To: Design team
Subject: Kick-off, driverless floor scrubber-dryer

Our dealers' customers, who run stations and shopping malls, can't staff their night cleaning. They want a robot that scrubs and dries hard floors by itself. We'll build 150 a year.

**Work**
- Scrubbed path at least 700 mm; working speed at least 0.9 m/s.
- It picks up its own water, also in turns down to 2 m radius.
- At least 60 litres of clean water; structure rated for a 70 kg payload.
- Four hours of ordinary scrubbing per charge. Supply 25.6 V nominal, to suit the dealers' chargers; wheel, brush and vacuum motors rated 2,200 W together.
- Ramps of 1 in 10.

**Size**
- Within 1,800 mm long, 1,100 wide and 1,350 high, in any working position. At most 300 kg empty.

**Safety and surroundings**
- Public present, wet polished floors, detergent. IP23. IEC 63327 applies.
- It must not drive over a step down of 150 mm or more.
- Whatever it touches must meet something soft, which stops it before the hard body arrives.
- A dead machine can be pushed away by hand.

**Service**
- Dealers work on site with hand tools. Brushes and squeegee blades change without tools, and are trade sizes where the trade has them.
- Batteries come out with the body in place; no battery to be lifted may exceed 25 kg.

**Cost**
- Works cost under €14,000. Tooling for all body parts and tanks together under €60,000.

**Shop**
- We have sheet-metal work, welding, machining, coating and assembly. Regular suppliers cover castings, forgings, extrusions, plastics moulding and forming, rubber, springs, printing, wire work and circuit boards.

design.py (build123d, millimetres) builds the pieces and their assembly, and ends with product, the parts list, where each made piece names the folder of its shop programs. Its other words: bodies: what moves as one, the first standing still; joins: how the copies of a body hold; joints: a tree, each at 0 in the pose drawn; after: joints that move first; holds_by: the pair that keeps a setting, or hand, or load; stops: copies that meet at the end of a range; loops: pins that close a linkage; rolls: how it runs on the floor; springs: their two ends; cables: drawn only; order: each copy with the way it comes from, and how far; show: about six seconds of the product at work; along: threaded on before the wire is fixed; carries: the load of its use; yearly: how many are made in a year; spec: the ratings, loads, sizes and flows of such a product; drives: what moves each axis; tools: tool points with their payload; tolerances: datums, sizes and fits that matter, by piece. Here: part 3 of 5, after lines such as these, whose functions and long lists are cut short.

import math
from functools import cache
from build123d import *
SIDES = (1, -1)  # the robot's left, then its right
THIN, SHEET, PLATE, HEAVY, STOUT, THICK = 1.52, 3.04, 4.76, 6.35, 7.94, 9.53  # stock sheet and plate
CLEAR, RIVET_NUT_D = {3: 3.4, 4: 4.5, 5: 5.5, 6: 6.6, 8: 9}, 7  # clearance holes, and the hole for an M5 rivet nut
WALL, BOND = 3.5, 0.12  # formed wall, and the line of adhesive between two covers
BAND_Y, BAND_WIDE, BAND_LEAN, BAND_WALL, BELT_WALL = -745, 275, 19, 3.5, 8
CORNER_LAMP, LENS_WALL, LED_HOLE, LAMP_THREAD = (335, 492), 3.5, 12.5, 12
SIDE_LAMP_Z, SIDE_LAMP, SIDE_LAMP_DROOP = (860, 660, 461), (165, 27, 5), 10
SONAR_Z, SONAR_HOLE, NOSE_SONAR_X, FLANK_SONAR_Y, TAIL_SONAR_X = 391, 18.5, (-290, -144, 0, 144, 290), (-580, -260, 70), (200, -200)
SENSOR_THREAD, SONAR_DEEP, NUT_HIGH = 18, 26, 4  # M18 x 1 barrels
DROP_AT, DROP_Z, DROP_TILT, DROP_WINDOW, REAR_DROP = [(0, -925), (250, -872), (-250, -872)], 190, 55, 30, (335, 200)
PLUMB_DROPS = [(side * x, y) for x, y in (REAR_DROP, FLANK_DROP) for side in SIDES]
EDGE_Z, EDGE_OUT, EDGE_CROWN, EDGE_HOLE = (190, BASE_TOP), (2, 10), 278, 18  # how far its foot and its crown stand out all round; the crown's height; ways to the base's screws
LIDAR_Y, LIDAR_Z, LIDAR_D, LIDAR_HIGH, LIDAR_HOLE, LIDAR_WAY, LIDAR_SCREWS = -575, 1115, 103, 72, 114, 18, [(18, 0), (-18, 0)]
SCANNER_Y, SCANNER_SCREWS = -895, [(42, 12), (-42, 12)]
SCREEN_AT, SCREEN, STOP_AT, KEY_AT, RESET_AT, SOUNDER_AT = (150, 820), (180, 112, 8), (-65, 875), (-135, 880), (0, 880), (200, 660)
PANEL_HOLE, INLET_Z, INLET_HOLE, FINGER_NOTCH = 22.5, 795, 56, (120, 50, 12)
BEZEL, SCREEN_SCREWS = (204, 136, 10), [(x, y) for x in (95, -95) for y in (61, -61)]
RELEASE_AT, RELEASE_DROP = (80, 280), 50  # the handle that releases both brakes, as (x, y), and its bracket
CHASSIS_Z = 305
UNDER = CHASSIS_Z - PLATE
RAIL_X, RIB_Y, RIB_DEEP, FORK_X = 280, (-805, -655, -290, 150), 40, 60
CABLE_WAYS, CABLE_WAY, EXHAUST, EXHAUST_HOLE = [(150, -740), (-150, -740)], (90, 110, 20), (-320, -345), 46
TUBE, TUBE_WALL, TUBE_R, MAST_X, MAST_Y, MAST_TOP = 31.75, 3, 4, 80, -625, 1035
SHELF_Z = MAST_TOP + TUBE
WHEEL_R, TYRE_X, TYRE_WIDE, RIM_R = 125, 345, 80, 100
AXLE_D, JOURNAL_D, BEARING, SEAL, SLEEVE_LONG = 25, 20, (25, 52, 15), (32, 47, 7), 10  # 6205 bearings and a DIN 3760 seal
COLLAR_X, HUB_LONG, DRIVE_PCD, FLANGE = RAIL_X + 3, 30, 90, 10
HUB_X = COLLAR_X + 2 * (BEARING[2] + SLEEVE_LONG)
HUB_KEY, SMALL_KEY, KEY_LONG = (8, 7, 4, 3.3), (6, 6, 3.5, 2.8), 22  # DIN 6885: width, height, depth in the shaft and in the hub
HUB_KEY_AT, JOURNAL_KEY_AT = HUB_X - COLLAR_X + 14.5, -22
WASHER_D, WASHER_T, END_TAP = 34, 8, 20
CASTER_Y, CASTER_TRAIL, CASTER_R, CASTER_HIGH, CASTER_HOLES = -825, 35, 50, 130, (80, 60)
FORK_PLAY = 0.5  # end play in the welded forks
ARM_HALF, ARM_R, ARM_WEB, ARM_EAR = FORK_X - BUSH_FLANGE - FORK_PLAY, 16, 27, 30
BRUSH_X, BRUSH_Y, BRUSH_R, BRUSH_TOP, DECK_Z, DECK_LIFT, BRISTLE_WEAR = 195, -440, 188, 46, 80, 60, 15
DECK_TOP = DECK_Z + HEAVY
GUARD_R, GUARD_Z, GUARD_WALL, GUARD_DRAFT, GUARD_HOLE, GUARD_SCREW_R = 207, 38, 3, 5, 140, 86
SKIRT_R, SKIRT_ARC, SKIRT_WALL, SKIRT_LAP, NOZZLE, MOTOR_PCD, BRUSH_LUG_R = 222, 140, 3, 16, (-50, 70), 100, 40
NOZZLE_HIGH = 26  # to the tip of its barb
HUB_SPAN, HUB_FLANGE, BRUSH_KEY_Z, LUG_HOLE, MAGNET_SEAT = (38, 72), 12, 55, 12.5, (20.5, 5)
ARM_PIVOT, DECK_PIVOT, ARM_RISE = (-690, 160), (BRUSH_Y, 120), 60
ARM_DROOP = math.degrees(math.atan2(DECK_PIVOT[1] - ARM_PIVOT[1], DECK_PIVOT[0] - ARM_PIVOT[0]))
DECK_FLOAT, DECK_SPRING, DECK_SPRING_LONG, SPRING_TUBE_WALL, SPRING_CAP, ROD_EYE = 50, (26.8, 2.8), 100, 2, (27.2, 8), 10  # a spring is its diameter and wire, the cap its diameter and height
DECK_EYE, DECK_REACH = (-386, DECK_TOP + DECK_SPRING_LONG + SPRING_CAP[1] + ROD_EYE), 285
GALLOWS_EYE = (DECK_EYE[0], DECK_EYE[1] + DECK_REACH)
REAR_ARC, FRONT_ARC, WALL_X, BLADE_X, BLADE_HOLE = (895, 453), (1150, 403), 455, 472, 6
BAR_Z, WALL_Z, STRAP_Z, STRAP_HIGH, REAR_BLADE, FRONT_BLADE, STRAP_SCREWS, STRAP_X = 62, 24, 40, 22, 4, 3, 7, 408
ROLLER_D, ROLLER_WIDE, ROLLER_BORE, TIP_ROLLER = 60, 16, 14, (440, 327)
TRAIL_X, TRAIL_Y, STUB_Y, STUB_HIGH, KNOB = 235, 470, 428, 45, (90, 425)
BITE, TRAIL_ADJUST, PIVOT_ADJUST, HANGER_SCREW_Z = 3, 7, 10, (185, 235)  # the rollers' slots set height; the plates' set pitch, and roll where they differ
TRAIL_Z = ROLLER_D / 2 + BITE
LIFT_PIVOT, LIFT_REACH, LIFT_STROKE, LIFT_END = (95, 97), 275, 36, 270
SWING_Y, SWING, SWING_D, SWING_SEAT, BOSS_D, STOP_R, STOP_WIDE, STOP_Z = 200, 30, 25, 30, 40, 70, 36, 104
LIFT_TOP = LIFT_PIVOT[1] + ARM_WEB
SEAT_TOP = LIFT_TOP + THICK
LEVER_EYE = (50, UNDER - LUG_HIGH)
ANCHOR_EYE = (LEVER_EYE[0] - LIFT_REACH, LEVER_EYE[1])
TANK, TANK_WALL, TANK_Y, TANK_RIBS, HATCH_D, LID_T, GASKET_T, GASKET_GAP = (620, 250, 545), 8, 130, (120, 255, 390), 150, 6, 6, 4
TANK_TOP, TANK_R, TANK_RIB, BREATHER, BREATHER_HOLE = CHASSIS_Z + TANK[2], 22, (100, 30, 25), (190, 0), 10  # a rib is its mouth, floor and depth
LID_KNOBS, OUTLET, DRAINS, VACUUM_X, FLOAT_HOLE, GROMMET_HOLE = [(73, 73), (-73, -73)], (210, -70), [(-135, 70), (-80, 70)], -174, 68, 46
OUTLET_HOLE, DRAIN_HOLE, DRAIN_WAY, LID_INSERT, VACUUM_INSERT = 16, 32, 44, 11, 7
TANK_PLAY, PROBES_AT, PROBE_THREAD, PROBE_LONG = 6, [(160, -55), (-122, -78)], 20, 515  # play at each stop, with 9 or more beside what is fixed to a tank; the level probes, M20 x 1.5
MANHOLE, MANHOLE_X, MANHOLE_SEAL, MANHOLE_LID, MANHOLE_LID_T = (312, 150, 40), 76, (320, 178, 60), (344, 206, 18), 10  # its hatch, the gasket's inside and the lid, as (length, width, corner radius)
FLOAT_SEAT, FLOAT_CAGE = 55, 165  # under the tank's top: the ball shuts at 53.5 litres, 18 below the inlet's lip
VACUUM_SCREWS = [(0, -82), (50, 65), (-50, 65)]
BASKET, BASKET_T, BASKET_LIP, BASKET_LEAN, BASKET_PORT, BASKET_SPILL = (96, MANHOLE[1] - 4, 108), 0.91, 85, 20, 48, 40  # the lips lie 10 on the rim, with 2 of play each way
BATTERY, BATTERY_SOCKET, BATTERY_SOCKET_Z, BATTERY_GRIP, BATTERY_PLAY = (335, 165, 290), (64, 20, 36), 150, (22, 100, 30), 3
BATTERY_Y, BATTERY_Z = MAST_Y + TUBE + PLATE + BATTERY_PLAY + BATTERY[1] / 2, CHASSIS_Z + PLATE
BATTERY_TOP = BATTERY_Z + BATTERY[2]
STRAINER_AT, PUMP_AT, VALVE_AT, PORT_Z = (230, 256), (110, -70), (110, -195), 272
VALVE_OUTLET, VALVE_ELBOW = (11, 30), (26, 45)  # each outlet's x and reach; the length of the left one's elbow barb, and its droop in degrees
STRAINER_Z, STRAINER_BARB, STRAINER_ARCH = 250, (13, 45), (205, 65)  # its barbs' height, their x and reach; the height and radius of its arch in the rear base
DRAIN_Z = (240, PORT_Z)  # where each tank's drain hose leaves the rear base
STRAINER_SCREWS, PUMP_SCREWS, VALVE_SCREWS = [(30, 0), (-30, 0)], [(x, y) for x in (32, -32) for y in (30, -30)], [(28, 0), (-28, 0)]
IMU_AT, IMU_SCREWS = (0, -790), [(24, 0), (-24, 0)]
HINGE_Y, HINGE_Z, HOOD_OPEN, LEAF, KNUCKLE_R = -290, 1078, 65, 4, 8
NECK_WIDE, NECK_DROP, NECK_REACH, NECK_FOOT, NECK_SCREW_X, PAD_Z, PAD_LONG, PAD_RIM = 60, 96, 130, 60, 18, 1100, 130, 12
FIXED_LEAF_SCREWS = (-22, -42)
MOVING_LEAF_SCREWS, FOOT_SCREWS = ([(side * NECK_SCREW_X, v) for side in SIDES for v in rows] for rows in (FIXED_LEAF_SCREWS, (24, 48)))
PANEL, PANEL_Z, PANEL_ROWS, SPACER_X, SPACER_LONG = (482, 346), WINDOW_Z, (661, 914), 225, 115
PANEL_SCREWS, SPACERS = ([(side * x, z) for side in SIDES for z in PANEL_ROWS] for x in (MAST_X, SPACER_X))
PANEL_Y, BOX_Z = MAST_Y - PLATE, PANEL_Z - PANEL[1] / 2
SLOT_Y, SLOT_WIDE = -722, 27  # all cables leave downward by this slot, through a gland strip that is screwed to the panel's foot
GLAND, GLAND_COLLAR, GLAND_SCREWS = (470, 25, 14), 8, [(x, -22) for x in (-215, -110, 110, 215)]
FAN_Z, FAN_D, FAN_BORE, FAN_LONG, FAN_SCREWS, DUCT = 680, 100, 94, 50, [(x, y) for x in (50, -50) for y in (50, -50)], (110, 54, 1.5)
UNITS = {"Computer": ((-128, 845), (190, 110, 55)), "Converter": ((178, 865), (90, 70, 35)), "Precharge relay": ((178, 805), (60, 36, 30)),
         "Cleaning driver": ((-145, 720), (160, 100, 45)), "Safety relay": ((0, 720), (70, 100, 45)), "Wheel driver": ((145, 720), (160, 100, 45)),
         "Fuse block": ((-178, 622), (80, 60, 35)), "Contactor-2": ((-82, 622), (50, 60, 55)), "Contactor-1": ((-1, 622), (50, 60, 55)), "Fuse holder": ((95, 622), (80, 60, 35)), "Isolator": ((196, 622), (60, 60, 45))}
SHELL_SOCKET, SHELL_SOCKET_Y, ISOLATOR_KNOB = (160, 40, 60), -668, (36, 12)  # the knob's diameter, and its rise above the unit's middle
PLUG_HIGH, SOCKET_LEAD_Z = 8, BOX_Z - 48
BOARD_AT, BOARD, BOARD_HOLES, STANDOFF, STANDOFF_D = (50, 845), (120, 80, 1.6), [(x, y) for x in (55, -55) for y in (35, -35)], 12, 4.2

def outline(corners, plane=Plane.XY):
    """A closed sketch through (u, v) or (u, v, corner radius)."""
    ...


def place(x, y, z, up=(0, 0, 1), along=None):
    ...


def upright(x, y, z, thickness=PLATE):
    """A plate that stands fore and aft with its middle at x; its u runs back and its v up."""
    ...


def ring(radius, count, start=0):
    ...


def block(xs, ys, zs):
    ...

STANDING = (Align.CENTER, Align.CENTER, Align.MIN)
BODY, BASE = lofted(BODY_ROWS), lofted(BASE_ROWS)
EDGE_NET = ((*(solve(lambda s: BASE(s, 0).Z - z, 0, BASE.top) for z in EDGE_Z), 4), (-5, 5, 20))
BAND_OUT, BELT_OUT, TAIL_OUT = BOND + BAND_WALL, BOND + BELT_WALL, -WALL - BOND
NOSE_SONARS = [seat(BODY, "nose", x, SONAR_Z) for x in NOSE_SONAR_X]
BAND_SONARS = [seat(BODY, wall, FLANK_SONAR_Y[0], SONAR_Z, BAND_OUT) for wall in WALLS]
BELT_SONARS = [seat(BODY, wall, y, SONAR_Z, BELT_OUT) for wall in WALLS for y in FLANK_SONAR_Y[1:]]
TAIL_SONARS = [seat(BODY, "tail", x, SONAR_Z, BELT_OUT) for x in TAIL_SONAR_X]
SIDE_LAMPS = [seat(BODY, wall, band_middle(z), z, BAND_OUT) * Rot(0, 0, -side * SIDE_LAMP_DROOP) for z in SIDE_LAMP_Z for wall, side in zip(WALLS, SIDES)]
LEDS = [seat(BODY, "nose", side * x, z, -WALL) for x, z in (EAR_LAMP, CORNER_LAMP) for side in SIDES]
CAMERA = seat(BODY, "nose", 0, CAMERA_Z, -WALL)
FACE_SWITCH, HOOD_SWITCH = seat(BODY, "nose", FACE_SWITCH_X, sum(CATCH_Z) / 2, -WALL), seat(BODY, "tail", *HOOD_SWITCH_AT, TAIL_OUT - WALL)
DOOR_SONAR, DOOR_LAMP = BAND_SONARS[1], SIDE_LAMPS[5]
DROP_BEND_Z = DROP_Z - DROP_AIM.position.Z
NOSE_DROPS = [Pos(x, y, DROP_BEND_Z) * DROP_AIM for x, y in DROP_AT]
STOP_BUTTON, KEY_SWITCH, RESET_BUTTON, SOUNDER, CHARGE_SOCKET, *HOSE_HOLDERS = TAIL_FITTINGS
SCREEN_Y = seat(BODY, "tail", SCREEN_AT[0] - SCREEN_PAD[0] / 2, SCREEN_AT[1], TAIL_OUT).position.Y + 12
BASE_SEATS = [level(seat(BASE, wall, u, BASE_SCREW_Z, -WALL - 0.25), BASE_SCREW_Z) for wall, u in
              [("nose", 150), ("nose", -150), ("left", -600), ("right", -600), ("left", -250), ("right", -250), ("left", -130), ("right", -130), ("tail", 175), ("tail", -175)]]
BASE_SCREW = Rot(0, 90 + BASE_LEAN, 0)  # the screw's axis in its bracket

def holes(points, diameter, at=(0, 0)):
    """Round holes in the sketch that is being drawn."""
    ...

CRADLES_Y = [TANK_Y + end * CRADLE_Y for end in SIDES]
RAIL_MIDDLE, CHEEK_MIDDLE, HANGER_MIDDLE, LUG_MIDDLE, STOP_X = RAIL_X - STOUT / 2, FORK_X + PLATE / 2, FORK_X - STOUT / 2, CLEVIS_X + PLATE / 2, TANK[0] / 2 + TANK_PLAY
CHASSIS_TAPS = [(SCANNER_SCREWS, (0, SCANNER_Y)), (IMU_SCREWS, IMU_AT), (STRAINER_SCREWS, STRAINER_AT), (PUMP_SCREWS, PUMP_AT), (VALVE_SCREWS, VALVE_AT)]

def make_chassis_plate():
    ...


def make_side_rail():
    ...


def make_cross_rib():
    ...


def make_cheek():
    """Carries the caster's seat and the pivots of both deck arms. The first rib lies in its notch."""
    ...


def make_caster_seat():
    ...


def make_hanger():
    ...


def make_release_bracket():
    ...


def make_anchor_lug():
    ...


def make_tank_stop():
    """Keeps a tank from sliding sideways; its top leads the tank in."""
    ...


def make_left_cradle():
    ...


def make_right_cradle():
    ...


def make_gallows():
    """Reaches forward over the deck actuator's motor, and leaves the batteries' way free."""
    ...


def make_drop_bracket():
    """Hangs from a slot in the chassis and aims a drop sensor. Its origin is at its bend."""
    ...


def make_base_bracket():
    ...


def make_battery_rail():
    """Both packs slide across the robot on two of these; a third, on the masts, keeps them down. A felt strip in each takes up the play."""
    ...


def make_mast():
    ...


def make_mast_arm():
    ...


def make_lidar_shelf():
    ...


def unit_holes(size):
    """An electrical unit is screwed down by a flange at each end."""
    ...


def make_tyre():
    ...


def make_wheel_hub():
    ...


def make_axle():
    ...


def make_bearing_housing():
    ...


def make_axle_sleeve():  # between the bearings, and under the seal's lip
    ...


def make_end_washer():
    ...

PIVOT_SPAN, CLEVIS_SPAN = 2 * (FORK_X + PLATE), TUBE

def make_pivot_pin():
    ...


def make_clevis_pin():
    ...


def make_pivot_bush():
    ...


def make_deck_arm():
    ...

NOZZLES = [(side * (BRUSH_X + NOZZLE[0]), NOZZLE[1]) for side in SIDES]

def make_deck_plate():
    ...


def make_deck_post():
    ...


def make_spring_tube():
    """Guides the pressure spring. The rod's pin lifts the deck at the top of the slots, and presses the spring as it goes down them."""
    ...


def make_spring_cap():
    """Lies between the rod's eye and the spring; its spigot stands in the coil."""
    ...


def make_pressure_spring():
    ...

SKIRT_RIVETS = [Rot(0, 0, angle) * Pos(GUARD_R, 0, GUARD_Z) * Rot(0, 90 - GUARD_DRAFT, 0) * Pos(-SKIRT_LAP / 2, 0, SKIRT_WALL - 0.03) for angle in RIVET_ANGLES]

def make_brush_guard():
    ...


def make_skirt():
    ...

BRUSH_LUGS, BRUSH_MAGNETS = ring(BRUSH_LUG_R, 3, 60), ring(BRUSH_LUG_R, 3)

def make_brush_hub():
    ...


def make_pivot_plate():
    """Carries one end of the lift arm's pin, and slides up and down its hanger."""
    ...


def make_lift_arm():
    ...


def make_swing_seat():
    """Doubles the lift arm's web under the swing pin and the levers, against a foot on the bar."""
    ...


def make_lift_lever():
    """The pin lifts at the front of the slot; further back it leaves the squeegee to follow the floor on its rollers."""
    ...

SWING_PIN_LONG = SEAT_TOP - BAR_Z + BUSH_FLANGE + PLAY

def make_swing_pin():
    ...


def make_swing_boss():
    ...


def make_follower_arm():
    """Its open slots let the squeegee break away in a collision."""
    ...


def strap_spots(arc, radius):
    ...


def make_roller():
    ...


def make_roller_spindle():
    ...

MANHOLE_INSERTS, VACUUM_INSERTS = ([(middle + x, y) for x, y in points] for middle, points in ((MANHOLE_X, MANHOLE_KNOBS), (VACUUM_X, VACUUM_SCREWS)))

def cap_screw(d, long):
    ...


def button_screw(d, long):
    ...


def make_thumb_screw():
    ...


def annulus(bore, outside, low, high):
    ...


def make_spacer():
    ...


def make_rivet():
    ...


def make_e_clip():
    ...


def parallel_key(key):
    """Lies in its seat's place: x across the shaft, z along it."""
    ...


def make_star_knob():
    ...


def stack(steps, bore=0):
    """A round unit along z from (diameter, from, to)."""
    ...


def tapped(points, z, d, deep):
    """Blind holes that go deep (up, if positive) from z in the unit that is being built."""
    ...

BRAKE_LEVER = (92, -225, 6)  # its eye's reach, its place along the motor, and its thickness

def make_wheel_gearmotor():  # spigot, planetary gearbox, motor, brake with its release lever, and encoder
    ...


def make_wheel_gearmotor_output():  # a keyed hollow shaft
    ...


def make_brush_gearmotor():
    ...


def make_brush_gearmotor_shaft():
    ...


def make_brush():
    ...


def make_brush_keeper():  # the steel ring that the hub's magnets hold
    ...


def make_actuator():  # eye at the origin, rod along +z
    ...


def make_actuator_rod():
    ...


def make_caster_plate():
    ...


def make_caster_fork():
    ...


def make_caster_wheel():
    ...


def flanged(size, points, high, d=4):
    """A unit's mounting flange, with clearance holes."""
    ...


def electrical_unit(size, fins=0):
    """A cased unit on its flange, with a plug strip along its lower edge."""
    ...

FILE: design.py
def make_battery():  # a sealed case with a sunk socket, and a grip in each end
    with BuildPart() as battery:
        Box(*BATTERY, align=STANDING)
        fillet(edges(), 8)
        with Locations((0, (BATTERY_SOCKET[1] - BATTERY[1]) / 2, BATTERY_SOCKET_Z)):
            Box(*BATTERY_SOCKET, mode=Mode.SUBTRACT)
        with Locations(*[(side * (BATTERY[0] - BATTERY_GRIP[0]) / 2, 0, BATTERY[2] - 70) for side in SIDES]):
            Box(*BATTERY_GRIP, mode=Mode.SUBTRACT)
    return battery.part


def make_side_lamp():
    with BuildPart() as lamp:
        with BuildSketch():
            RectangleRounded(*SIDE_LAMP[:2], 3)
        extrude(amount=SIDE_LAMP[2])
        add(stack([(LAMP_THREAD, -16, 0)]))
    return lamp.part


def make_screen():
    with BuildPart() as screen:
        with BuildSketch():
            RectangleRounded(*BEZEL)
            holes(SCREEN_SCREWS, CLEAR[5])
        extrude(amount=8)
        with BuildSketch():
            RectangleRounded(SCREEN[0] - 3, SCREEN[1] - 3, SCREEN[2] - 1.5)
        extrude(amount=-50)
        with Locations((0, 0, 8)):
            Box(154, 86, 2, mode=Mode.SUBTRACT)
    return screen.part


def hose_ports(z, half):
    """A 10 mm barb at each end, along y, on the unit that is being built."""
    with Locations((0, 0, z)):
        Cylinder(5, 2 * half, rotation=(90, 0, 0))


PORT_DROP = UNDER - PORT_Z


def make_strainer():  # both barbs point forward, and the hand valve's lever aft
    (x, reach), drop = STRAINER_BARB, UNDER - STRAINER_Z
    with BuildPart() as strainer:
        add(flanged((76, 30), STRAINER_SCREWS, 4))
        add(stack([(46, 0, 64), (40, 64, 115)]))
        with Locations(*[place(side * x, 0, drop, (0, 1, 0)) for side in SIDES]):
            Cylinder(5, reach, align=STANDING)
        with Locations(place(0, 0, drop, (0, -1, 0), (1, 0, 0))):
            Cylinder(7, 30, align=STANDING)
            with Locations((0, 0, 30)):
                Box(36, 8, 12, align=STANDING)
    return strainer.part


def make_pump():
    with BuildPart() as pump:
        add(flanged((80, 76), PUMP_SCREWS, 4))
        Box(50, 50, 52, align=STANDING)
        add(stack([(48, 52, 105)]))
        hose_ports(PORT_DROP, 45)
    return pump.part


LEFT_OUTLET = Pos(*VALVE_OUTLET, PORT_DROP) * Rot(0, 90 - VALVE_ELBOW[1], 0)


def make_solenoid_valve():  # an elbow turns the left outlet outward and down
    x, reach = VALVE_OUTLET
    with BuildPart() as valve:
        add(flanged((70, 30), VALVE_SCREWS, 4))
        Box(40, 30, 42, align=STANDING)
        add(stack([(28, 42, 78)]))
        with Locations((0, -reach / 2, PORT_DROP), (x, reach / 2, PORT_DROP), (-x, reach / 2, PORT_DROP)):
            Cylinder(5, reach, rotation=(90, 0, 0))
        with Locations(LEFT_OUTLET):
            Box(14, 14, 14)
            Cylinder(5, VALVE_ELBOW[0], align=STANDING)
    return valve.part


def floor_elbow(hole, barb):
    """Spin-welded into a hole in a tank's floor; its barb points aft."""
    port = PORT_Z - CHASSIS_Z
    with BuildPart() as elbow:
        add(stack([(hole - 0.2, 0, TANK_WALL), (hole + 20, -3, 0), (hole + 6, port - barb / 2 - 4, -3)]))
        with Locations(place(0, 0, port, (0, 1, 0))):
            Cylinder(barb / 2, 2 * hole, align=STANDING)
            Cylinder(barb / 2 - 1.5, 2 * hole, align=STANDING, mode=Mode.SUBTRACT)
        tapped([(0, 0)], TANK_WALL, hole - 4, port - TANK_WALL - barb / 2)
    return elbow.part


ELBOW_Y, ELBOW_R, ELBOW_TIP = 440, 30, TANK_Y + BASKET[1] / 2 - 25


def make_inlet_elbow():  # 38 mm
    with BuildPart() as elbow:
        with BuildLine(Plane.YZ):
            FilletPolyline((ELBOW_TIP, 0), (ELBOW_Y, 0), (ELBOW_Y, -75), radius=ELBOW_R)
        with BuildSketch(Plane.XZ.offset(-ELBOW_TIP)):
            Circle(19)
            holes([(0, 0)], 33)
        sweep()
        with Locations(place(0, TANK_Y + TANK[1] / 2 - TANK_WALL - 4, 0, (0, -1, 0))):  # a bead behind the grommet
            add(stack([(40, 0, 4)], 36))
    return elbow.part


def tank_insert(outside, d):
    """A rivet nut that is closed at its inner end. Its collar takes the screw's load and sets the gasket's squeeze."""
    with BuildPart() as insert:
        add(stack([(outside, -22, 0), (outside + 5, 0, GASKET_GAP)]))
        tapped([(0, 0)], GASKET_GAP, d, -18)
    return insert.part


def make_edge_grommet():
    with BuildPart() as grommet:
        for grow, high in ((0.4, -PLATE), (4, 2)):
            with BuildSketch():
                RectangleRounded(CABLE_WAY[0] + 2 * grow, CABLE_WAY[1] + 2 * grow, CABLE_WAY[2] + grow)
                RectangleRounded(CABLE_WAY[0] - 6, CABLE_WAY[1] - 6, CABLE_WAY[2] - 3, mode=Mode.SUBTRACT)
            extrude(amount=high)
    return grommet.part


def make_float_seat():
    return stack([(86, 0, 2), (FLOAT_HOLE - 0.4, -TANK_WALL, 0), (60, -FLOAT_SEAT, -TANK_WALL)], 44)


def make_float_cage():
    """Pulls off its seat and out by the hatch to be rinsed. Its ball and the lint screen over its windows are left out"""
    with BuildPart() as cage:
        add(stack([(FLOAT_HOLE - 0.4, -FLOAT_CAGE, 20 - FLOAT_SEAT)]))
        tapped([(0, 0)], 0, 59.92, 3 - FLOAT_CAGE)
        with Locations((0, 0, -(FLOAT_SEAT + FLOAT_CAGE) / 2)):
            with PolarLocations(32, 8):
                Box(10, 14, 95, mode=Mode.SUBTRACT)
    return cage.part


def make_vacuum_motor():
    with BuildPart() as motor:
        add(stack([(145, 0, 85), (96, 85, 165)]))
        with BuildSketch():
            for x, y in VACUUM_SCREWS:
                SlotCenterPoint((x / 2, y / 2), (x, y), 18)
            holes(VACUUM_SCREWS, CLEAR[5])
        extrude(amount=4)
        with Locations(place(-40, 0, 58, (0, -1, 0))):  # the exhaust, with its foam silencer
            Cylinder(21, 110, align=STANDING)
            with Locations((0, 0, 100)):
                Cylinder(32, 110, align=STANDING)
        tapped([(0, 0)], 0, 48, 20)
    return motor.part


def make_hinge_fixed_leaf():
    with BuildPart() as leaf:
        add(block((-15, 15), (-52, -10), (SHELF_Z - HINGE_Z, SHELF_Z - HINGE_Z + LEAF)))
        for side in SIDES:
            extrude(outline([(-14, SHELF_Z - HINGE_Z), (-4, SHELF_Z - HINGE_Z), (3.5, -3), (3.5, 8, 3), (-14, 8, 8)], Plane.YZ.offset(side * 11.5)), 3.5, both=True)
        Cylinder(3, 30, rotation=(0, 90, 0))
        tapped([(0, y) for y in FIXED_LEAF_SCREWS], SHELF_Z - HINGE_Z, CLEAR[5], LEAF)
    return leaf.part


def make_hinge_moving_leaf():
    with BuildPart() as leaf:
        Cylinder(KNUCKLE_R, 15.8, rotation=(0, 90, 0))
        add(block((-7.9, 7.9), (KNUCKLE_R - LEAF, KNUCKLE_R), (-14, 0)))
        add(block((-NECK_WIDE / 2, NECK_WIDE / 2), (KNUCKLE_R - LEAF, KNUCKLE_R), (-52, -14)))
        Cylinder(3, 30, rotation=(0, 90, 0), mode=Mode.SUBTRACT)
        with Locations(*[place(x, KNUCKLE_R, z, (0, 1, 0)) for x, z in MOVING_LEAF_SCREWS]):
            Cylinder(CLEAR[5] / 2, 3 * LEAF, mode=Mode.SUBTRACT)
    return leaf.part


# ---- Where everything stands ----

FLIP = Rot(180, 0, 0)
DOWN, UP, FORE, AFT = (0, 0, -1), (0, 0, 1), (0, -1, 0), (0, 1, 0)
WHEELS = [place(0, 0, WHEEL_R, (side, 0, 0), (0, 0, side)) for side in SIDES]
BRUSHES = [Pos(side * BRUSH_X, BRUSH_Y, 0) * Rot(0, 0, 90 - 90 * side) for side in SIDES]
SHAFT_ENDS = [*(spot * Pos(0, 0, HUB_X + HUB_LONG) for spot in WHEELS), *(spot * Pos(0, 0, HUB_SPAN[0]) * FLIP for spot in BRUSHES), Pos(0, SWING_Y, SEAT_TOP - SWING_PIN_LONG) * FLIP]
DECK_ARMS = [Pos(0, ARM_PIVOT[0], ARM_PIVOT[1] + rise) * Rot(ARM_DROOP, 0, 0) for rise in (0, ARM_RISE)]
PIVOTS = [(y, z + rise) for y, z in (ARM_PIVOT, DECK_PIVOT) for rise in (0, ARM_RISE)] + [LIFT_PIVOT]
EYES = [GALLOWS_EYE, DECK_EYE, ANCHOR_EYE, LEVER_EYE]
PINS = [place(-span / 2, y, z, (1, 0, 0), DOWN) for span, spots in ((PIVOT_SPAN, PIVOTS), (CLEVIS_SPAN, EYES)) for y, z in spots]

CLIPS = [spot * Pos(0, 0, (PIVOT_SPAN if k < len(PIVOTS) else CLEVIS_SPAN) + FORK_PLAY + 0.02) for k, spot in enumerate(PINS)] + [spot * Pos(0, 0, -FORK_PLAY - 0.02) * FLIP for spot in PINS[:len(PIVOTS)]]
CASTER = Pos(0, CASTER_Y, CASTER_HIGH)
ROLLERS = [place(side * TIP_ROLLER[0], TIP_ROLLER[1], BAR_Z) for side in SIDES] + [place(side * (TRAIL_X + HEAVY / 2), TRAIL_Y, TRAIL_Z, (side, 0, 0)) for side in SIDES]
REAR, FRONT = Pos(0, REAR_ARC[1], 0), Pos(0, FRONT_ARC[1], 0)
STRAP_HEADS = [REAR * spot for spot in strap_spots(REAR_ARC, REAR_ARC[0] + REAR_BLADE + THIN)] + [FRONT * spot * FLIP for spot in strap_spots(FRONT_ARC, FRONT_ARC[0] - FRONT_BLADE - THIN - 0.02)]
TANKS = [Pos(0, end * TANK_Y, CHASSIS_Z) for end in (-1, 1)]
HATCHES = [spot * Pos(0, 0, TANK[2]) for spot in TANKS]
VACUUM = HATCHES[1] * Pos(VACUUM_X, 0, 0)
MANHOLE_PLACE = HATCHES[1] * Pos(MANHOLE_X, 0, 0)
LID_SEATS = [(hatch * Pos(x, y), lid) for hatch, points, lid in zip(HATCHES, (LID_KNOBS, MANHOLE_INSERTS), (LID_T, MANHOLE_LID_T)) for x, y in points]
RAIL_HEEL = BATTERY[1] / 2 + BATTERY_PLAY + PLATE
BATTERY_RAILS = [*(place(0, BATTERY_Y - end * RAIL_HEEL, CHASSIS_Z, UP, (0, end, 0)) for end in SIDES), place(0, BATTERY_Y - RAIL_HEEL, BATTERY_TOP + BATTERY_PLAY + PLATE, AFT, DOWN)]
FLOOR_UNITS = [(Pos(*at, CHASSIS_Z), screws) for screws, at in CHASSIS_TAPS[:2]]
PLUMBING = [(Pos(*at, UNDER) * FLIP, screws) for screws, at in CHASSIS_TAPS[2:]]
HINGES = [Pos(side * MAST_X, HINGE_Y, HINGE_Z) for side in SIDES]
SONARS = NOSE_SONARS + BAND_SONARS + BELT_SONARS + TAIL_SONARS
FITTING_DEEP = 36
DROPS = [spot * Pos(0, 0, -0.15) for spot in NOSE_DROPS] + [Pos(x, y, UNDER + 0.15) * FLIP for x, y in PLUMB_DROPS]
SONAR_WALLS = [out + WALL + 0.3 for out, spots in ((0, NOSE_SONARS), (BAND_OUT, BAND_SONARS[:1]), (0, [DOOR_SONAR]), (BELT_OUT, BELT_SONARS), (BELT_OUT - TAIL_OUT, TAIL_SONARS)) for _ in spots]
SENSOR_NUTS = [spot * Pos(0, 0, -wall) for spot, wall in zip(SONARS + DROPS, SONAR_WALLS + [PLATE - 0.15] * len(DROPS))]
LAMP_NUTS = [*(spot * Pos(0, 0, -BAND_OUT - WALL - 0.2) for spot in SIDE_LAMPS[:5]), DOOR_LAMP * Pos(0, 0, -BAND_WALL - 0.2)]
RELEASE = place(RELEASE_AT[0], RELEASE_AT[1] + PLATE / 2 - 0.1, PORT_Z + 2, AFT)
HANGER_SEATS = [place(side * (FORK_X + PLATE), LIFT_PIVOT[0], z, (side, 0, 0)) for side in SIDES for z in HANGER_SCREW_Z]
TRAIL_SEATS = [spot * Pos(0, 0, -HEAVY) * FLIP for spot in ROLLERS[2:]]
SHELL_SOCKET_PLACE, GLAND_PLACE = (Pos(0, y, BOX_Z) * FLIP for y in (SHELL_SOCKET_Y, SLOT_Y))
ANTENNA = (-MAST_X, -450, SHELF_Z)


def tank_side(side, y):
    """Where a stop stands beside a tank; its u points away from the tank."""
    return place(side * STOP_X, y + side * PLATE / 2, CHASSIS_Z, (0, -side, 0), (side, 0, 0))


def on_panel(x, z, out=0):
    return place(x, PANEL_Y - out, z, FORE, (1, 0, 0))


def unit_place(name):
    return on_panel(*UNITS[name][0])


def unit_shape(name, fins=0):
    return electrical_unit(UNITS[name][1], fins)


UNIT_SEATS = [*((unit_place(name), unit_holes(size)) for name, (_, size) in UNITS.items()), *FLOOR_UNITS, *PLUMBING, (SHELL_SOCKET_PLACE, unit_holes(SHELL_SOCKET)), (GLAND_PLACE, GLAND_SCREWS)]
UNIT_SCREWS = [spot * Pos(x, y, 4) for spot, points in UNIT_SEATS for x, y in points]
RIVET_NUTS = [*(spot * BASE_SCREW for spot in BASE_SEATS), *(on_panel(x, z, -PLATE) for x, z in PANEL_SCREWS), *(h * Pos(0, y, SHELF_Z - HINGE_Z) for h in HINGES for y in FIXED_LEAF_SCREWS)]
BOARD_PLACE = on_panel(*BOARD_AT, STANDOFF - PLATE)
FAN = on_panel(0, FAN_Z, SPACER_LONG + THIN)


def tail_fitting(*steps):
    """A panel fitting with an M22 x 1.5 neck, and what shows of it."""
    return stack([(22, -FITTING_DEEP, 0.1), *steps])


# ---- The harness and the hoses ----

def cable(d, finish, *corners):
    """A cable through corners (x, y, z) or (body, x, y, z), with each corner rounded to 3.5 diameters."""
    bodies = [c[0] if isinstance(c[0], str) else "frame" for c in map(tuple, corners)]
    points = [Vector(tuple(c)[-3:]) for c in corners]
    ways = [(b - a).normalized() for a, b in zip(points, points[1:])]
    through = [(bodies[0], points[0], ways[0])]
    for body, point, before, after in zip(bodies[1:], points[1:], ways, ways[1:]):
        reach = 3.5 * d * math.tan(math.radians(before.get_angle(after)) / 2)
        through += [(body, point - before * reach, before), (body, point + after * reach, after)]
    through.append((bodies[-1], points[-1], ways[-1]))
    return {"d": d, "finish": finish, "through": [[body, [round(v, 1) for v in point], [round(v, 3) for v in way]] for body, point, way in through]}


def plug(name, across, lane=SLOT_Y, rise=0):
    """A unit's plug, and the corner in front of it where its cable turns into the lane at y."""
    (x, z), (_, high, deep) = UNITS[name]
    return (x + across, PANEL_Y - deep - PLUG_HIGH, z + 16 - high / 2 + rise), (x + across, lane, z + 16 - high / 2 + rise)


BOARD_PLUGS = {"supply": (-33, -31), "cut rail": (-21, -31), "pump": (-9, -31), "valve": (11, -31), "lamps": (35, -31), "bus": (-28, 31), "sonar": (-4, 31)}


def board_plug(name, lane=SLOT_Y):
    x, z = BOARD_AT[0] + BOARD_PLUGS[name][0], BOARD_AT[1] + BOARD_PLUGS[name][1]
    return (x, PANEL_Y + PLATE - STANDOFF - BOARD[2], z), (x, lane, z)


def back(spot, deep, lead=24):
    """The back of a fitting in the shell, and a corner further in."""
    return tuple((spot * Pos(0, 0, -deep)).position), tuple((spot * Pos(0, 0, -deep - lead)).position)


def link(d, finish, start, end, *via):
    return cable(d, finish, *start, *via, *end[::-1])


def leaving(start, z=520):
    """From a plug in the box, down through its slot to z."""
    return (*start, (start[-1][0], SLOT_Y, z))


def behind(x, z, low=490):
    """From under the box, up the back of the panel to z."""
    return (x, MAST_Y + 18, low), (x, MAST_Y + 18, z)


def pack(side, across):
    x, z = side * BATTERY[0] / 2 + across, BATTERY_Z + BATTERY_SOCKET_Z
    return (x, BATTERY_Y - BATTERY[1] / 2 + BATTERY_SOCKET[1], z), (x, SLOT_Y, z)


def socket_side(x):
    """Where a lead from the box enters the shell's socket."""
    return (x, SHELL_SOCKET_Y - SHELL_SOCKET[1] / 2, SOCKET_LEAD_Z), (x, SLOT_Y, SOCKET_LEAD_Z)


def shell_side(x, z=470):
    """Where a lead of the shell leaves its plug."""
    return (x, SHELL_SOCKET_Y + 4, BOX_Z - SHELL_SOCKET[2] - PLUG_HIGH), (x, SHELL_SOCKET_Y + 4, z)


def to_scanner(side):
    """Along the chassis, past the inertial sensor and under the air duct."""
    z = CHASSIS_Z + 7
    return (side * 45, -760, 390), (side * 45, -760, z), (side * 45, -815, z), (side * 8, -840, z), (side * 8, SCANNER_Y + 35, z)


def flank_run(side, z, low):
    """From the tail to the shell's plug along a flank, clear of both hatches."""
    return [(side * 300, 300, z), (side * 345, 200, z), (side * 345, -560, z), (side * 320, SHELL_SOCKET_Y + 4, low)]


def strainer_barb(side):
    """The strainer's inlet (1) or outlet (-1), and a corner ahead of the last rib."""
    return [(STRAINER_AT[0] + side * STRAINER_BARB[0], y, STRAINER_Z) for y in (STRAINER_AT[1] - STRAINER_BARB[1], RIB_Y[-1] - 40)]


def to_nozzle(k, rise):
    """A corner above a nozzle, and the tip of its barb."""
    x, y = NOZZLES[k]
    return [("deck", x, BRUSH_Y + y, DECK_TOP + NOZZLE_HIGH + z) for z in (rise, 0)]


SILENCER = (VACUUM_X - 40, TANK_Y - 210, TANK_TOP + GASKET_GAP + 58)
RECOVERY_CAP, SOLUTION_CAP = ((spot * Pos(0, -23, 75)).position for spot in HOSE_HOLDERS)
RED, BLACK, GREY, HOSE = "red rubber", "black rubber", "grey rubber", "clear"
INNER, OUTER = SLOT_Y + 10, SLOT_Y - 13  # the lanes of the links inside the box
OVER_PACKS = BATTERY_TOP + 50  # what runs aft keeps out of the batteries' way
BRAKE_EYE = (RAIL_X - STOUT + BRAKE_LEVER[1], -BRAKE_LEVER[0], WHEEL_R)
EDGE_TOP = BASE(EDGE_NET[0][1], 3.7) + Vector(EDGE_OUT[0], 0, 0)
FAN_PLUG = (FAN * Pos(30, -60, 2)).position
DROP_RUN = [back(spot, SONAR_DEEP, 20) for spot in DROPS]
NOSE_RUN, LEFT_RUN, RIGHT_RUN = ([back(spot, SONAR_DEEP, 30) for spot in run] for run in (
    NOSE_SONARS, [NOSE_SONARS[-1], BAND_SONARS[0], *BELT_SONARS[:2], TAIL_SONARS[0]], [NOSE_SONARS[0], BAND_SONARS[1], *BELT_SONARS[2:], TAIL_SONARS[1]]))
LAMP_RUNS = [[back(LEDS[2 + k], 14), back(LEDS[k], 14), *(back(spot, 16) for spot in SIDE_LAMPS[k::2])] for k in (0, 1)]

# Supply: two sealed 25.6 V 100 Ah packs, each with its own 125 A fuse and plug, meet at the isolator. It feeds the fuse holder: 125 A to the drives, 50 A from the 50 A charge socket (38 A fill the packs in 5 hours), 10 A to the converter.
#   25.6 V drive rail, 108 A rated and 205 A for 10 s, in 25 mm2 (d 10): two contactors in series and the fuse block, all for 200 A; the precharge relay bridges the second through its resistor at each start.
#     Branches: 60 A in 16 mm2 (d 8) to the wheel driver (2 x 20 A, 45 A peak), and 100 A in 25 mm2 to the cleaning driver (68 A rated, 115 A peak).
#   24 V control rail, 8 A, and 12 V, 5 A: converter, ahead of the contactors and started by the key switch or the charge pilot; feeds computer, safety relay, control board and fan. No stop cuts it.
#   24 V cut rail, 1.5 A: from the control board through a contact of the safety relay and back, for pump and valve alone.
# Wheel driver: both wheel motors with their brakes (d 10), and their encoders and brake-lever switches (d 5); it doesn't drive while the brakes are released by hand.
# Cleaning driver: both brush motors (d 9; 23 A, 46 A peak), the vacuum motor (d 8; 21 A), both actuators with their potentiometers and end switches (d 6), and both level probes (d 4).
#   The job ends, and pump and valve stop, when the solution tank is empty or the recovery tank holds 52 litres.
# Control board: pump, solenoid valve, both lamp chains, the sounder and the bus of the ultrasonic sensors; CAN to the computer.
# Computer: lidar, scanner, camera, inertial sensor, antenna and screen; CAN to both drivers and the safety relay.
# Safety relay: programmable; it reads each wheel's speed and direction from the encoder signals that the wheel driver passes on, and tells the computer which input has tripped.
#   Protective stop: the scanner's stop field, the safety edge or a drop sensor in nose or flank brakes the wheels, and then bars only forward travel; a rear drop sensor bars only reversing. The contactors stay in,
#     so the robot lifts deck and squeegee, sounds, and backs away at 0.2 m/s at most, watched by the tail's sensors. It goes on 2 s after the input clears.
#   Top speed: 0.9 m/s, and 0.6 down ramps, which the map and the inertial sensor show.
#   Creep: 0.2 m/s while anything is in the scanner's warning field, or within 1 m of the nose's ultrasonic sensors, which see glass. The computer also creeps near overhangs that the lidar or the map shows.
#   Override: while the key is held in its third, sprung position, the protective inputs are muted and the attendant drives it from the screen at 0.2 m/s.
#   Emergency stop: the stop button's two channels, the hood or face switch (off when its tag is away or its lead is broken), the charge pilot, or a wheel that runs too fast or a barred way
#     drops both contactors, both drivers' safe torque off and the cut rail: the drives lose power, and brakes and water valve close. Only the reset button ends it; a contactor that stays shut bars that.
# All leads of the shell end in one plug under the box. Cables are tied every 200 mm and hoses are clipped at both ends; ties, clips and plugs are left out
CABLES = [
    # Power
    *[link(10, RED, pack(side, 14), leaving(plug("Isolator", across, rise=4), 520)) for side, across in ((1, 18), (-1, 4))],
    *[link(10, BLACK, pack(side, -14), leaving(plug("Fuse block", across, rise=4), 520)) for side, across in ((-1, -28), (1, 2))],
    *[link(10, RED, plug(a, out, OUTER), plug(b, into, OUTER)) for a, out, b, into in (("Isolator", -16, "Fuse holder", 14), ("Fuse holder", -10, "Contactor-1", 13), ("Contactor-1", -8, "Contactor-2", 2),
                                                                                      ("Contactor-2", -12, "Fuse block", 13))],
    *[link(10, finish, plug("Fuse block", across, OUTER), plug("Cleaning driver", across - 33, OUTER)) for finish, across in ((RED, -8), (BLACK, -19))],
    *[link(8, finish, plug("Fuse block", 24, OUTER, rise), plug("Wheel driver", -68, OUTER, rise)) for finish, rise in ((RED, 5), (BLACK, -5))],
    *[link(4, RED, plug("Contactor-2", across, INNER, 7), plug("Precharge relay", across, INNER)) for across in (-16, -6)],
    link(6, RED, plug("Fuse holder", 28, INNER), plug("Converter", -32, INNER)),
    link(6, BLACK, plug("Fuse block", 31, INNER, 5), plug("Converter", -22, INNER)),
    link(5, GREY, plug("Converter", -12, INNER), plug("Computer", -10, INNER)),
    link(5, GREY, plug("Converter", 18, OUTER), plug("Safety relay", 26, OUTER, 5)),
    link(5, GREY, plug("Converter", 28, OUTER), board_plug("supply", OUTER)),
    cable(4, BLACK, *leaving(plug("Converter", -2), 545), (FAN_PLUG.X, FAN_PLUG.Y - 8, 545), (FAN_PLUG.X, FAN_PLUG.Y - 1, 600), FAN_PLUG - Vector(0, 1, 0)),
    # The safety relay's outputs and inputs
    *[link(5, GREY, plug("Safety relay", across, INNER, 5), end) for across, end in (
        (19, plug("Wheel driver", -56, INNER)), (12, plug("Precharge relay", 10, INNER)), (5, board_plug("cut rail", INNER)), (-5, plug("Contactor-1", 2, INNER, 6)), (-15, plug("Contactor-2", 14, INNER, 6)),
        (-25, plug("Cleaning driver", 68, INNER)))],
    *[link(5, GREY, plug("Safety relay", across, OUTER, -5), end) for across, end in ((-7, plug("Wheel driver", 16, OUTER)), (-14, plug("Computer", 10, OUTER)))],
    cable(4, GREY, *leaving(plug("Safety relay", 26, rise=-5), 430), (240, -700, 400), (325, EDGE_TOP.Y, 330), (EDGE_TOP.X, EDGE_TOP.Y, 330), EDGE_TOP),
    *[link(4, GREY, leaving(plug("Safety relay", 20 * side, rise=-5), 420), end, *behind(side * 260, OVER_PACKS, 420), (side * 340, -400, OVER_PACKS), (side * REAR_DROP[0], REAR_DROP[1], OVER_PACKS))
      for side, end in zip(SIDES, DROP_RUN[3:])],
    link(4, GREY, leaving(plug("Safety relay", 14, rise=-5), 430), DROP_RUN[1], (160, -775, 360), (160, -775, 230)),
    *[link(4, GREY, DROP_RUN[0], end, (side * 100, -885, 240)) for side, end in zip(SIDES, DROP_RUN[1:3])],
    *[link(4, GREY, a, b, (side * 168, -775, 230), (side * 168, -775, 346)) for side, a, b in zip(SIDES, DROP_RUN[1:3], DROP_RUN[5:])],
    cable(4, GREY, *leaving(plug("Safety relay", 8, rise=-5), 440), *to_scanner(1)),
    # The shell's socket, and the shell's own leads
    link(8, RED, plug("Fuse holder", -24, rise=5), socket_side(71)),
    link(8, BLACK, leaving(plug("Fuse block", 14, rise=6), SOCKET_LEAD_Z), socket_side(-68)),
    *[link(d, GREY, start, socket_side(x)) for d, start, x in ((6, plug("Safety relay", 0, rise=-5), 0), (5, leaving(plug("Converter", 8), SOCKET_LEAD_Z), 34), (6, plug("Computer", 78), -50),
                                                             (4, plug("Computer", 86), -42), (4, (*board_plug("sonar"), (51, SLOT_Y, 760)), 51), (5, leaving(board_plug("lamps"), SOCKET_LEAD_Z), 17))],
    *[link(d, finish, back(CHARGE_SOCKET * Pos(0, rise), FITTING_DEEP, 34), shell_side(x, 470 + rise), (320, 296, 560 + rise), (352, 200, 560 + rise), (352, -580, 560 + rise), (320, SHELL_SOCKET_Y + 4, 470 + rise))
      for d, finish, rise, x in ((8, RED, 6, 45), (8, BLACK, -6, 35), (4, GREY, 0, 27))],
    link(5, GREY, back(STOP_BUTTON, FITTING_DEEP), shell_side(-36), *flank_run(-1, 890, 470)),
    link(5, GREY, back(KEY_SWITCH, FITTING_DEEP), shell_side(-45, 480), *flank_run(-1, 900, 480)),
    link(4, GREY, back(RESET_BUTTON, FITTING_DEEP, 50), shell_side(-54, 485), *flank_run(-1, 880, 485)),
    link(4, GREY, back(HOOD_SWITCH, 24), shell_side(-62, 490), *flank_run(-1, 910, 490)),
    link(4, BLACK, back(SOUNDER, FITTING_DEEP), shell_side(56, 485), (340, 270, SOUNDER_AT[1]), *flank_run(1, SOUNDER_AT[1], 485)[1:]),
    cable(6, GREY, (SCREEN_AT[0], SCREEN_Y - 50, SCREEN_AT[1]), (SCREEN_AT[0], 310, SCREEN_AT[1]), *flank_run(1, 890, 480), *shell_side(19, 480)[::-1]),
    link(4, GREY, back(FACE_SWITCH, 24), shell_side(11, 490), (275, -760, 490)),
    link(4, GREY, shell_side(-13), back(CAMERA, 24), (-70, -780, 480), (-70, -870, 510)),
    link(4, GREY, shell_side(-5, 455), NOSE_RUN[2], (70, -780, 430), (70, -870, 400)),
    *[link(4, GREY, a, b) for a, b in zip(NOSE_RUN, NOSE_RUN[1:])],
    *[link(4, GREY, a, b, *via) for run, side in zip((LEFT_RUN, RIGHT_RUN), SIDES) for a, b, via in zip(run, run[1:], ([], [], [], [(side * 325, 265, SONAR_Z)]))],
    *[link(4, BLACK, shell_side(x), run[0]) for run, x in zip(LAMP_RUNS, (3, -25))],
    *[link(4, BLACK, a, b) for run in LAMP_RUNS for a, b in zip(run, run[1:])],
    # The computer's buses and sensors
    link(5, GREY, plug("Computer", 30, OUTER), board_plug("bus", OUTER)),
    link(5, GREY, plug("Computer", 20, OUTER), plug("Wheel driver", -46, OUTER)),
    link(5, GREY, plug("Computer", -80, INNER), plug("Cleaning driver", -68, INNER)),
    cable(6, GREY, *leaving(plug("Computer", 68), 480), *behind(-30, 900, 480), (0, LIDAR_Y, 970), (0, LIDAR_Y, LIDAR_Z)),
    cable(3, BLACK, *leaving(plug("Computer", 44), 490), *behind(-115, 940), (-115, ANTENNA[1], 1000), (-115, ANTENNA[1], SHELF_Z + 6), (ANTENNA[0] - 12, ANTENNA[1], SHELF_Z + 6)),
    cable(5, GREY, *leaving(plug("Computer", 59), 440), *to_scanner(-1)),
    link(4, GREY, leaving(plug("Computer", 51), 420), [(*IMU_AT, CHASSIS_Z + 20), (*IMU_AT, CHASSIS_Z + 50)]),
    # Motors, pump, valve and probes
    *[cable(d, finish, *leaving(plug("Wheel driver", across), 500), (side * (x + 25), lane, 380), (side * (x + 25), lane, 215), (side * x, -640, 200), (side * x, -230, 200), (side * x, -130, WHEEL_R), (side * x, -58, WHEEL_R))
      for d, finish, x, side, across, lane in ((10, BLACK, 95, 1, -10, -770), (10, BLACK, 95, -1, -34, -770), (5, GREY, 112, 1, 4, -760), (5, GREY, 112, -1, -22, -760))],
    *[cable(9, BLACK, *leaving(plug("Cleaning driver", across), 500), (side * 178, -750, 380), (side * 178, -750, 200), ("deck", side * BRUSH_X, -590, DECK_TOP + 100), ("deck", side * BRUSH_X, BRUSH_Y - 82, DECK_TOP + 100))
      for side, across in ((1, 18), (-1, -6))],
    cable(8, BLACK, *leaving(plug("Cleaning driver", 6), 505), *behind(VACUUM_X, 975, 505), (VACUUM_X, TANK_Y - 48, 975)),
    cable(6, BLACK, *leaving(plug("Cleaning driver", 30), 440), *behind(0, OVER_PACKS, 440), (0, -345, OVER_PACKS), ("deck actuator", 0, -345, GALLOWS_EYE[1] - 23)),
    cable(6, BLACK, *leaving(plug("Cleaning driver", 39), 460), (115, SLOT_Y, 370), (115, SLOT_Y, 230), (80, -620, 225), (80, -320, 225), (0, -280, 165), (0, ANCHOR_EYE[0] + 39, 165),
          ("squeegee actuator", 0, ANCHOR_EYE[0] + 39, ANCHOR_EYE[1] - 63)),
    *[cable(5, BLACK, *leaving(board_plug(name), 480), (x, SLOT_Y, 380), (x, SLOT_Y, 235), (-75, -600, 240), (-75, -320, 240), (0, -260, z), (at[0] - 70, at[1], z), (at[0] - r, at[1], z))
      for name, x, at, r, z in (("pump", -130, PUMP_AT, 24, 200), ("valve", -118, VALVE_AT, 14, 235))],
    *[cable(4, GREY, *leaving(plug("Cleaning driver", across), low), *behind(x, TANK_TOP + 55, low), (x, y + end * TANK_Y, TANK_TOP + 55), (x, y + end * TANK_Y, TANK_TOP + 22))
      for across, low, (x, y), end in zip((54, 47), (430, 500), PROBES_AT, (-1, 1))],
    # Brake release: the sheath bears on the left motor's lever, and its wire draws the right one toward it
    link(5, BLACK, back(RELEASE, FITTING_DEEP, 40), [(BRAKE_EYE[0] + BRAKE_LEVER[2] / 2, *BRAKE_EYE[1:]), (RELEASE_AT[0], *BRAKE_EYE[1:])], (RELEASE_AT[0], 165, 210), (RELEASE_AT[0], BRAKE_EYE[1], 210)),
    cable(2, "steel", *[(side * (BRAKE_EYE[0] - BRAKE_LEVER[2] / 2), *BRAKE_EYE[1:]) for side in SIDES]),
    # Clean water: tank, strainer, pump, valve and both nozzles
    link(12, HOSE, [(OUTLET[0], y, PORT_Z) for y in (OUTLET[1] - TANK_Y + 32, -100)], strainer_barb(1)),
    link(12, HOSE, strainer_barb(-1), [(PUMP_AT[0], y, PORT_Z) for y in (PUMP_AT[1] + 45, 20)]),
    cable(12, HOSE, (PUMP_AT[0], PUMP_AT[1] - 45, PORT_Z), (VALVE_AT[0], VALVE_AT[1] + VALVE_OUTLET[1], PORT_Z)),
    # The left hose hangs in an outward loop under the third rib, and bends on 5 diameters or more over the deck's whole travel; the right one crosses the robot
    cable(12, HOSE, *((PLUMBING[2][0] * LEFT_OUTLET * Pos(0, 0, VALVE_ELBOW[0] + out)).position for out in (0, 45)), (215, -285, 208), *to_nozzle(0, 60)),
    cable(12, HOSE, *((VALVE_AT[0] - VALVE_OUTLET[0], y, z) for y, z in ((VALVE_AT[1] - VALVE_OUTLET[1], PORT_Z), (-272, PORT_Z), (-272, 185))), (NOZZLES[1][0], -272, 185), *to_nozzle(1, 69)),
    # Dirty water and air: the suction hose, and the exhaust, led out under the chassis
    cable(42, BLACK, ("squeegee", 0, STUB_Y, BAR_Z + STUB_HIGH), ("squeegee", 0, STUB_Y, 220), (0, 520, 420), (0, ELBOW_Y, 620), (0, ELBOW_Y, INLET_Z - 75)),
    cable(42, BLACK, SILENCER, (SILENCER[0], EXHAUST[1], SILENCER[2]), (*EXHAUST, 560), (*EXHAUST, UNDER - 25)),
    # Each tank's drain hose hangs capped on the tail, above the water; taken down, it empties the tank by gravity in about two minutes
    *[cable(31, finish, (x, y + end * TANK_Y + 2 * DRAIN_HOLE, PORT_Z), *((x, *corner) for corner in dip), (x, 390, z), (x, 390, 600), (cap.X, cap.Y, 780), cap)
      for (x, y), end, z, dip, cap, finish in zip(DRAINS, (-1, 1), DRAIN_Z, ([(35, PORT_Z), (120, DRAIN_Z[0])], []), (SOLUTION_CAP, RECOVERY_CAP), (HOSE, BLACK))],
]


def cables_in_slot():
    """The x and the diameter of each cable that leaves the electrical box."""
    return [(a[0], each["d"]) for each in CABLES for (_, a, _), (_, b, _) in zip(each["through"], each["through"][1:]) if a[1] == b[1] == SLOT_Y and (a[2] - BOX_Z + 8) * (b[2] - BOX_Z + 8) < 0]


if __name__ == "__main__":
    pivot_bush, roller, spindle, end_washer, star_knob = make_pivot_bush(), make_roller(), make_roller_spindle(), make_end_washer(), make_star_knob()
    side_lamp, sonar = make_side_lamp(), stack([(SENSOR_THREAD, -SONAR_DEEP, 0.15), (22, 0.15, 1.6)])
    thumb_screw, spacer = make_thumb_screw(), make_spacer()
    assembly = Compound(children=[
        Pos(0, 0, UNDER) * make_chassis_plate(),  # Chassis plate-1
        *[upright(side * RAIL_MIDDLE, 0, WHEEL_R, STOUT) * make_side_rail() for side in SIDES],  # Side rail
        *[place(0, y + PLATE / 2, UNDER, FORE, (1, 0, 0)) * make_cross_rib() for y in RIB_Y],  # Cross rib
        *[upright(side * CHEEK_MIDDLE, *ARM_PIVOT) * make_cheek() for side in SIDES],  # Cheek
        CASTER * make_caster_seat(),  # Caster seat-1
        *[upright(side * HANGER_MIDDLE, *LIFT_PIVOT, STOUT) * make_hanger() for side in SIDES],  # Hanger
        *[upright(side * LUG_MIDDLE, *ANCHOR_EYE) * Rot(0, 0, 180) * make_anchor_lug() for side in SIDES],  # Anchor lug
        *[upright(side * LUG_MIDDLE, *GALLOWS_EYE) * make_gallows() for side in SIDES],  # Gallows
        place(RELEASE_AT[0], RELEASE_AT[1] + PLATE / 2, UNDER, FORE, (1, 0, 0)) * make_release_bracket(),  # Release bracket-1
        *[spot * make_base_bracket() for spot in BASE_SEATS],  # Base bracket
        *[Pos(x, y, DROP_BEND_Z) * make_drop_bracket() for x, y in DROP_AT],  # Drop bracket
        *[spot * make_battery_rail() for spot in BATTERY_RAILS],  # Battery rail
        *[Pos(side * MAST_X, MAST_Y + TUBE / 2, UNDER) * make_mast() for side in SIDES],  # Mast
        *[place(side * MAST_X, MAST_Y, MAST_TOP + TUBE / 2, AFT, (1, 0, 0)) * make_mast_arm() for side in SIDES],  # Mast arm
        Pos(0, LIDAR_Y, SHELF_Z) * make_lidar_shelf(),  # Lidar shelf-1
        *[tank_side(side, -TANK_Y) * make_tank_stop() for side in SIDES],  # Tank stop
        *[tank_side(1, y) * make_left_cradle() for y in CRADLES_Y],  # Left cradle
        *[tank_side(-1, y) * make_right_cradle() for y in CRADLES_Y],  # Right cradle
        *[spot * annulus(5, RIVET_NUT_D, -12, 0) for spot in RIVET_NUTS],  # Rivet nut
        *[Pos(x, y, CHASSIS_Z) * make_edge_grommet() for x, y in CABLE_WAYS],  # Edge grommet

        *[spot * Pos(0, 0, RAIL_X - STOUT) * make_wheel_gearmotor() for spot in WHEELS],  # Wheel gearmotor
        *[spot * Pos(0, 0, COLLAR_X) * make_wheel_gearmotor_output() for spot in WHEELS],  # Wheel gearmotor output
        *[spot * Pos(0, 0, RAIL_X) * make_bearing_housing() for spot in WHEELS],  # Bearing housing
        *[spot * Pos(x, y, RAIL_X + FLANGE) * cap_screw(8, 30) for spot in WHEELS for x, y in ring(DRIVE_PCD / 2, 4, 45)],  # Housing screw
        *[spot * Pos(0, 0, COLLAR_X) * make_axle() for spot in WHEELS],  # Axle
        *[spot * Pos(0, 0, COLLAR_X + k * (BEARING[2] + SLEEVE_LONG)) * annulus(BEARING[0], 33.6, 0, BEARING[2]) for spot in WHEELS for k in (0, 1)],  # Bearing inner ring
        *[spot * Pos(0, 0, COLLAR_X + k * (BEARING[2] + SLEEVE_LONG)) * annulus(33.8, BEARING[1], 0, BEARING[2]) for spot in WHEELS for k in (0, 1)],  # Bearing outer ring
        *[spot * Pos(0, 0, COLLAR_X + BEARING[2] + k * (BEARING[2] + SLEEVE_LONG)) * make_axle_sleeve() for spot in WHEELS for k in (0, 1)],  # Axle sleeve
        *[spot * Pos(0, 0, HUB_X - 1 - SEAL[2]) * annulus(*SEAL[:2], 0, SEAL[2]) for spot in WHEELS],  # Shaft seal
        *[spot * Pos(AXLE_D / 2 - HUB_KEY[2], 0, COLLAR_X + HUB_KEY_AT) * parallel_key(HUB_KEY) for spot in WHEELS],  # Wheel key
        *[spot * Pos(JOURNAL_D / 2 - SMALL_KEY[2], 0, z) * parallel_key(SMALL_KEY) for spots, z in ((WHEELS, COLLAR_X + JOURNAL_KEY_AT), (BRUSHES, BRUSH_KEY_Z)) for spot in spots],  # Drive key
        *[spot * Pos(0, 0, HUB_X) * make_wheel_hub() for spot in WHEELS],  # Wheel hub
        *[spot * Pos(0, 0, TYRE_X) * make_tyre() for spot in WHEELS],  # Tyre
        *[spot * end_washer for spot in SHAFT_ENDS],  # End washer
        *[spot * Pos(0, 0, WASHER_T) * cap_screw(8, 25) for spot in SHAFT_ENDS],  # End screw
        CASTER * make_caster_plate(),  # Caster plate-1
        CASTER * make_caster_fork(),  # Caster fork-1
        place(0, CASTER_Y + CASTER_TRAIL, CASTER_R, (1, 0, 0)) * make_caster_wheel(),  # Caster wheel-1
        *[CASTER * spot * Pos(0, 0, -4) * FLIP * cap_screw(8, 16) for spot in GridLocations(*CASTER_HOLES, 2, 2)],  # Caster screw
        RELEASE * tail_fitting((30, 0.1, 10), (14, 10, 50), (38, 50, 70)),  # Brake release-1

        Pos(0, BRUSH_Y, DECK_Z) * make_deck_plate(),  # Deck plate-1
        *[upright(side * CHEEK_MIDDLE, *DECK_PIVOT) * make_deck_post() for side in SIDES],  # Deck post
        Pos(0, DECK_EYE[0], DECK_TOP) * make_spring_tube(),  # Spring tube-1
        Pos(0, DECK_EYE[0], DECK_TOP) * make_pressure_spring(),  # Pressure spring-1
        Pos(0, DECK_EYE[0], DECK_TOP + DECK_SPRING_LONG) * make_spring_cap(),  # Spring cap-1
        *[spot * make_deck_arm() for spot in DECK_ARMS],  # Deck arm
        *[place(side * ARM_HALF, y, z, (-side, 0, 0)) * pivot_bush for y, z in PIVOTS for side in SIDES],  # Pivot bush
        *[spot * make_pivot_pin() for spot in PINS[:len(PIVOTS)]],  # Pivot pin
        *[spot * make_clevis_pin() for spot in PINS[len(PIVOTS):]],  # Clevis pin
        *[spot * make_e_clip() for spot in CLIPS],  # E-clip
        place(0, *GALLOWS_EYE, DOWN, (-1, 0, 0)) * make_actuator(),  # Deck actuator-1
        place(0, *DECK_EYE, DOWN, (-1, 0, 0)) * make_actuator_rod(),  # Deck actuator rod-1
        *[Pos(side * BRUSH_X, BRUSH_Y, DECK_TOP) * Rot(0, 0, 180) * make_brush_gearmotor() for side in SIDES],  # Brush gearmotor
        *[spot * make_brush_gearmotor_shaft() for spot in BRUSHES],  # Brush gearmotor shaft
        *[spot * Pos(x, y, DECK_Z) * FLIP * cap_screw(8, 20) for spot in BRUSHES for x, y in ring(MOTOR_PCD / 2, 4, 45)],  # Brush motor screw
        *[spot * Pos(0, 0, DECK_Z) * make_brush_guard() for spot in BRUSHES],  # Brush guard
        *[spot * Pos(x, y, DECK_Z - GUARD_WALL) * FLIP * button_screw(5, 10) for spot in BRUSHES for x, y in ring(GUARD_SCREW_R, 4)],  # Guard screw
        *[spot * make_skirt() for spot in BRUSHES],  # Skirt
        *[spot * rivet * make_rivet() for spot in BRUSHES for rivet in SKIRT_RIVETS],  # Skirt rivet
        *[Pos(x, BRUSH_Y + y, DECK_TOP) * stack([(10, -10, 0), (15, 0, 7), (10, 7, NOZZLE_HIGH)], 6) for x, y in NOZZLES],  # Nozzle
        *[spot * Pos(0, 0, BRUSH_TOP) * make_brush_hub() for spot in BRUSHES],  # Brush hub
        *[spot * Pos(x, y, BRUSH_TOP) * annulus(0, 20, 0, 5) for spot in BRUSHES for x, y in BRUSH_MAGNETS],  # Magnet
        *[spot * make_brush() for spot in BRUSHES],  # Brush
        *[spot * make_brush_keeper() for spot in BRUSHES],  # Brush keeper

        *[upright(side * CHEEK_MIDDLE, *LIFT_PIVOT) * make_pivot_plate() for side in SIDES],  # Pivot plate
        *[spot * annulus(8.4, 16, 0, 1.6) for spot in HANGER_SEATS],  # Hanger washer
        *[spot * Pos(0, 0, 1.6) * cap_screw(8, 16) for spot in HANGER_SEATS],  # Hanger screw
        Pos(0, *LIFT_PIVOT) * make_lift_arm(),  # Lift arm-1
        Pos(0, SWING_Y, LIFT_TOP) * make_swing_seat(),  # Swing seat-1
        *[upright(side * LUG_MIDDLE, *LEVER_EYE) * make_lift_lever() for side in SIDES],  # Lift lever
        Pos(0, SWING_Y, SEAT_TOP) * FLIP * make_swing_pin(),  # Swing pin-1
        place(0, *ANCHOR_EYE, AFT, (1, 0, 0)) * make_actuator(),  # Squeegee actuator-1
        place(0, *LEVER_EYE, AFT, (1, 0, 0)) * make_actuator_rod(),  # Squeegee actuator rod-1
        Pos(0, SWING_Y, BAR_Z) * make_follower_arm(),  # Follower arm-1
        Pos(0, SWING_Y, BAR_Z) * make_swing_boss(),  # Swing boss-1
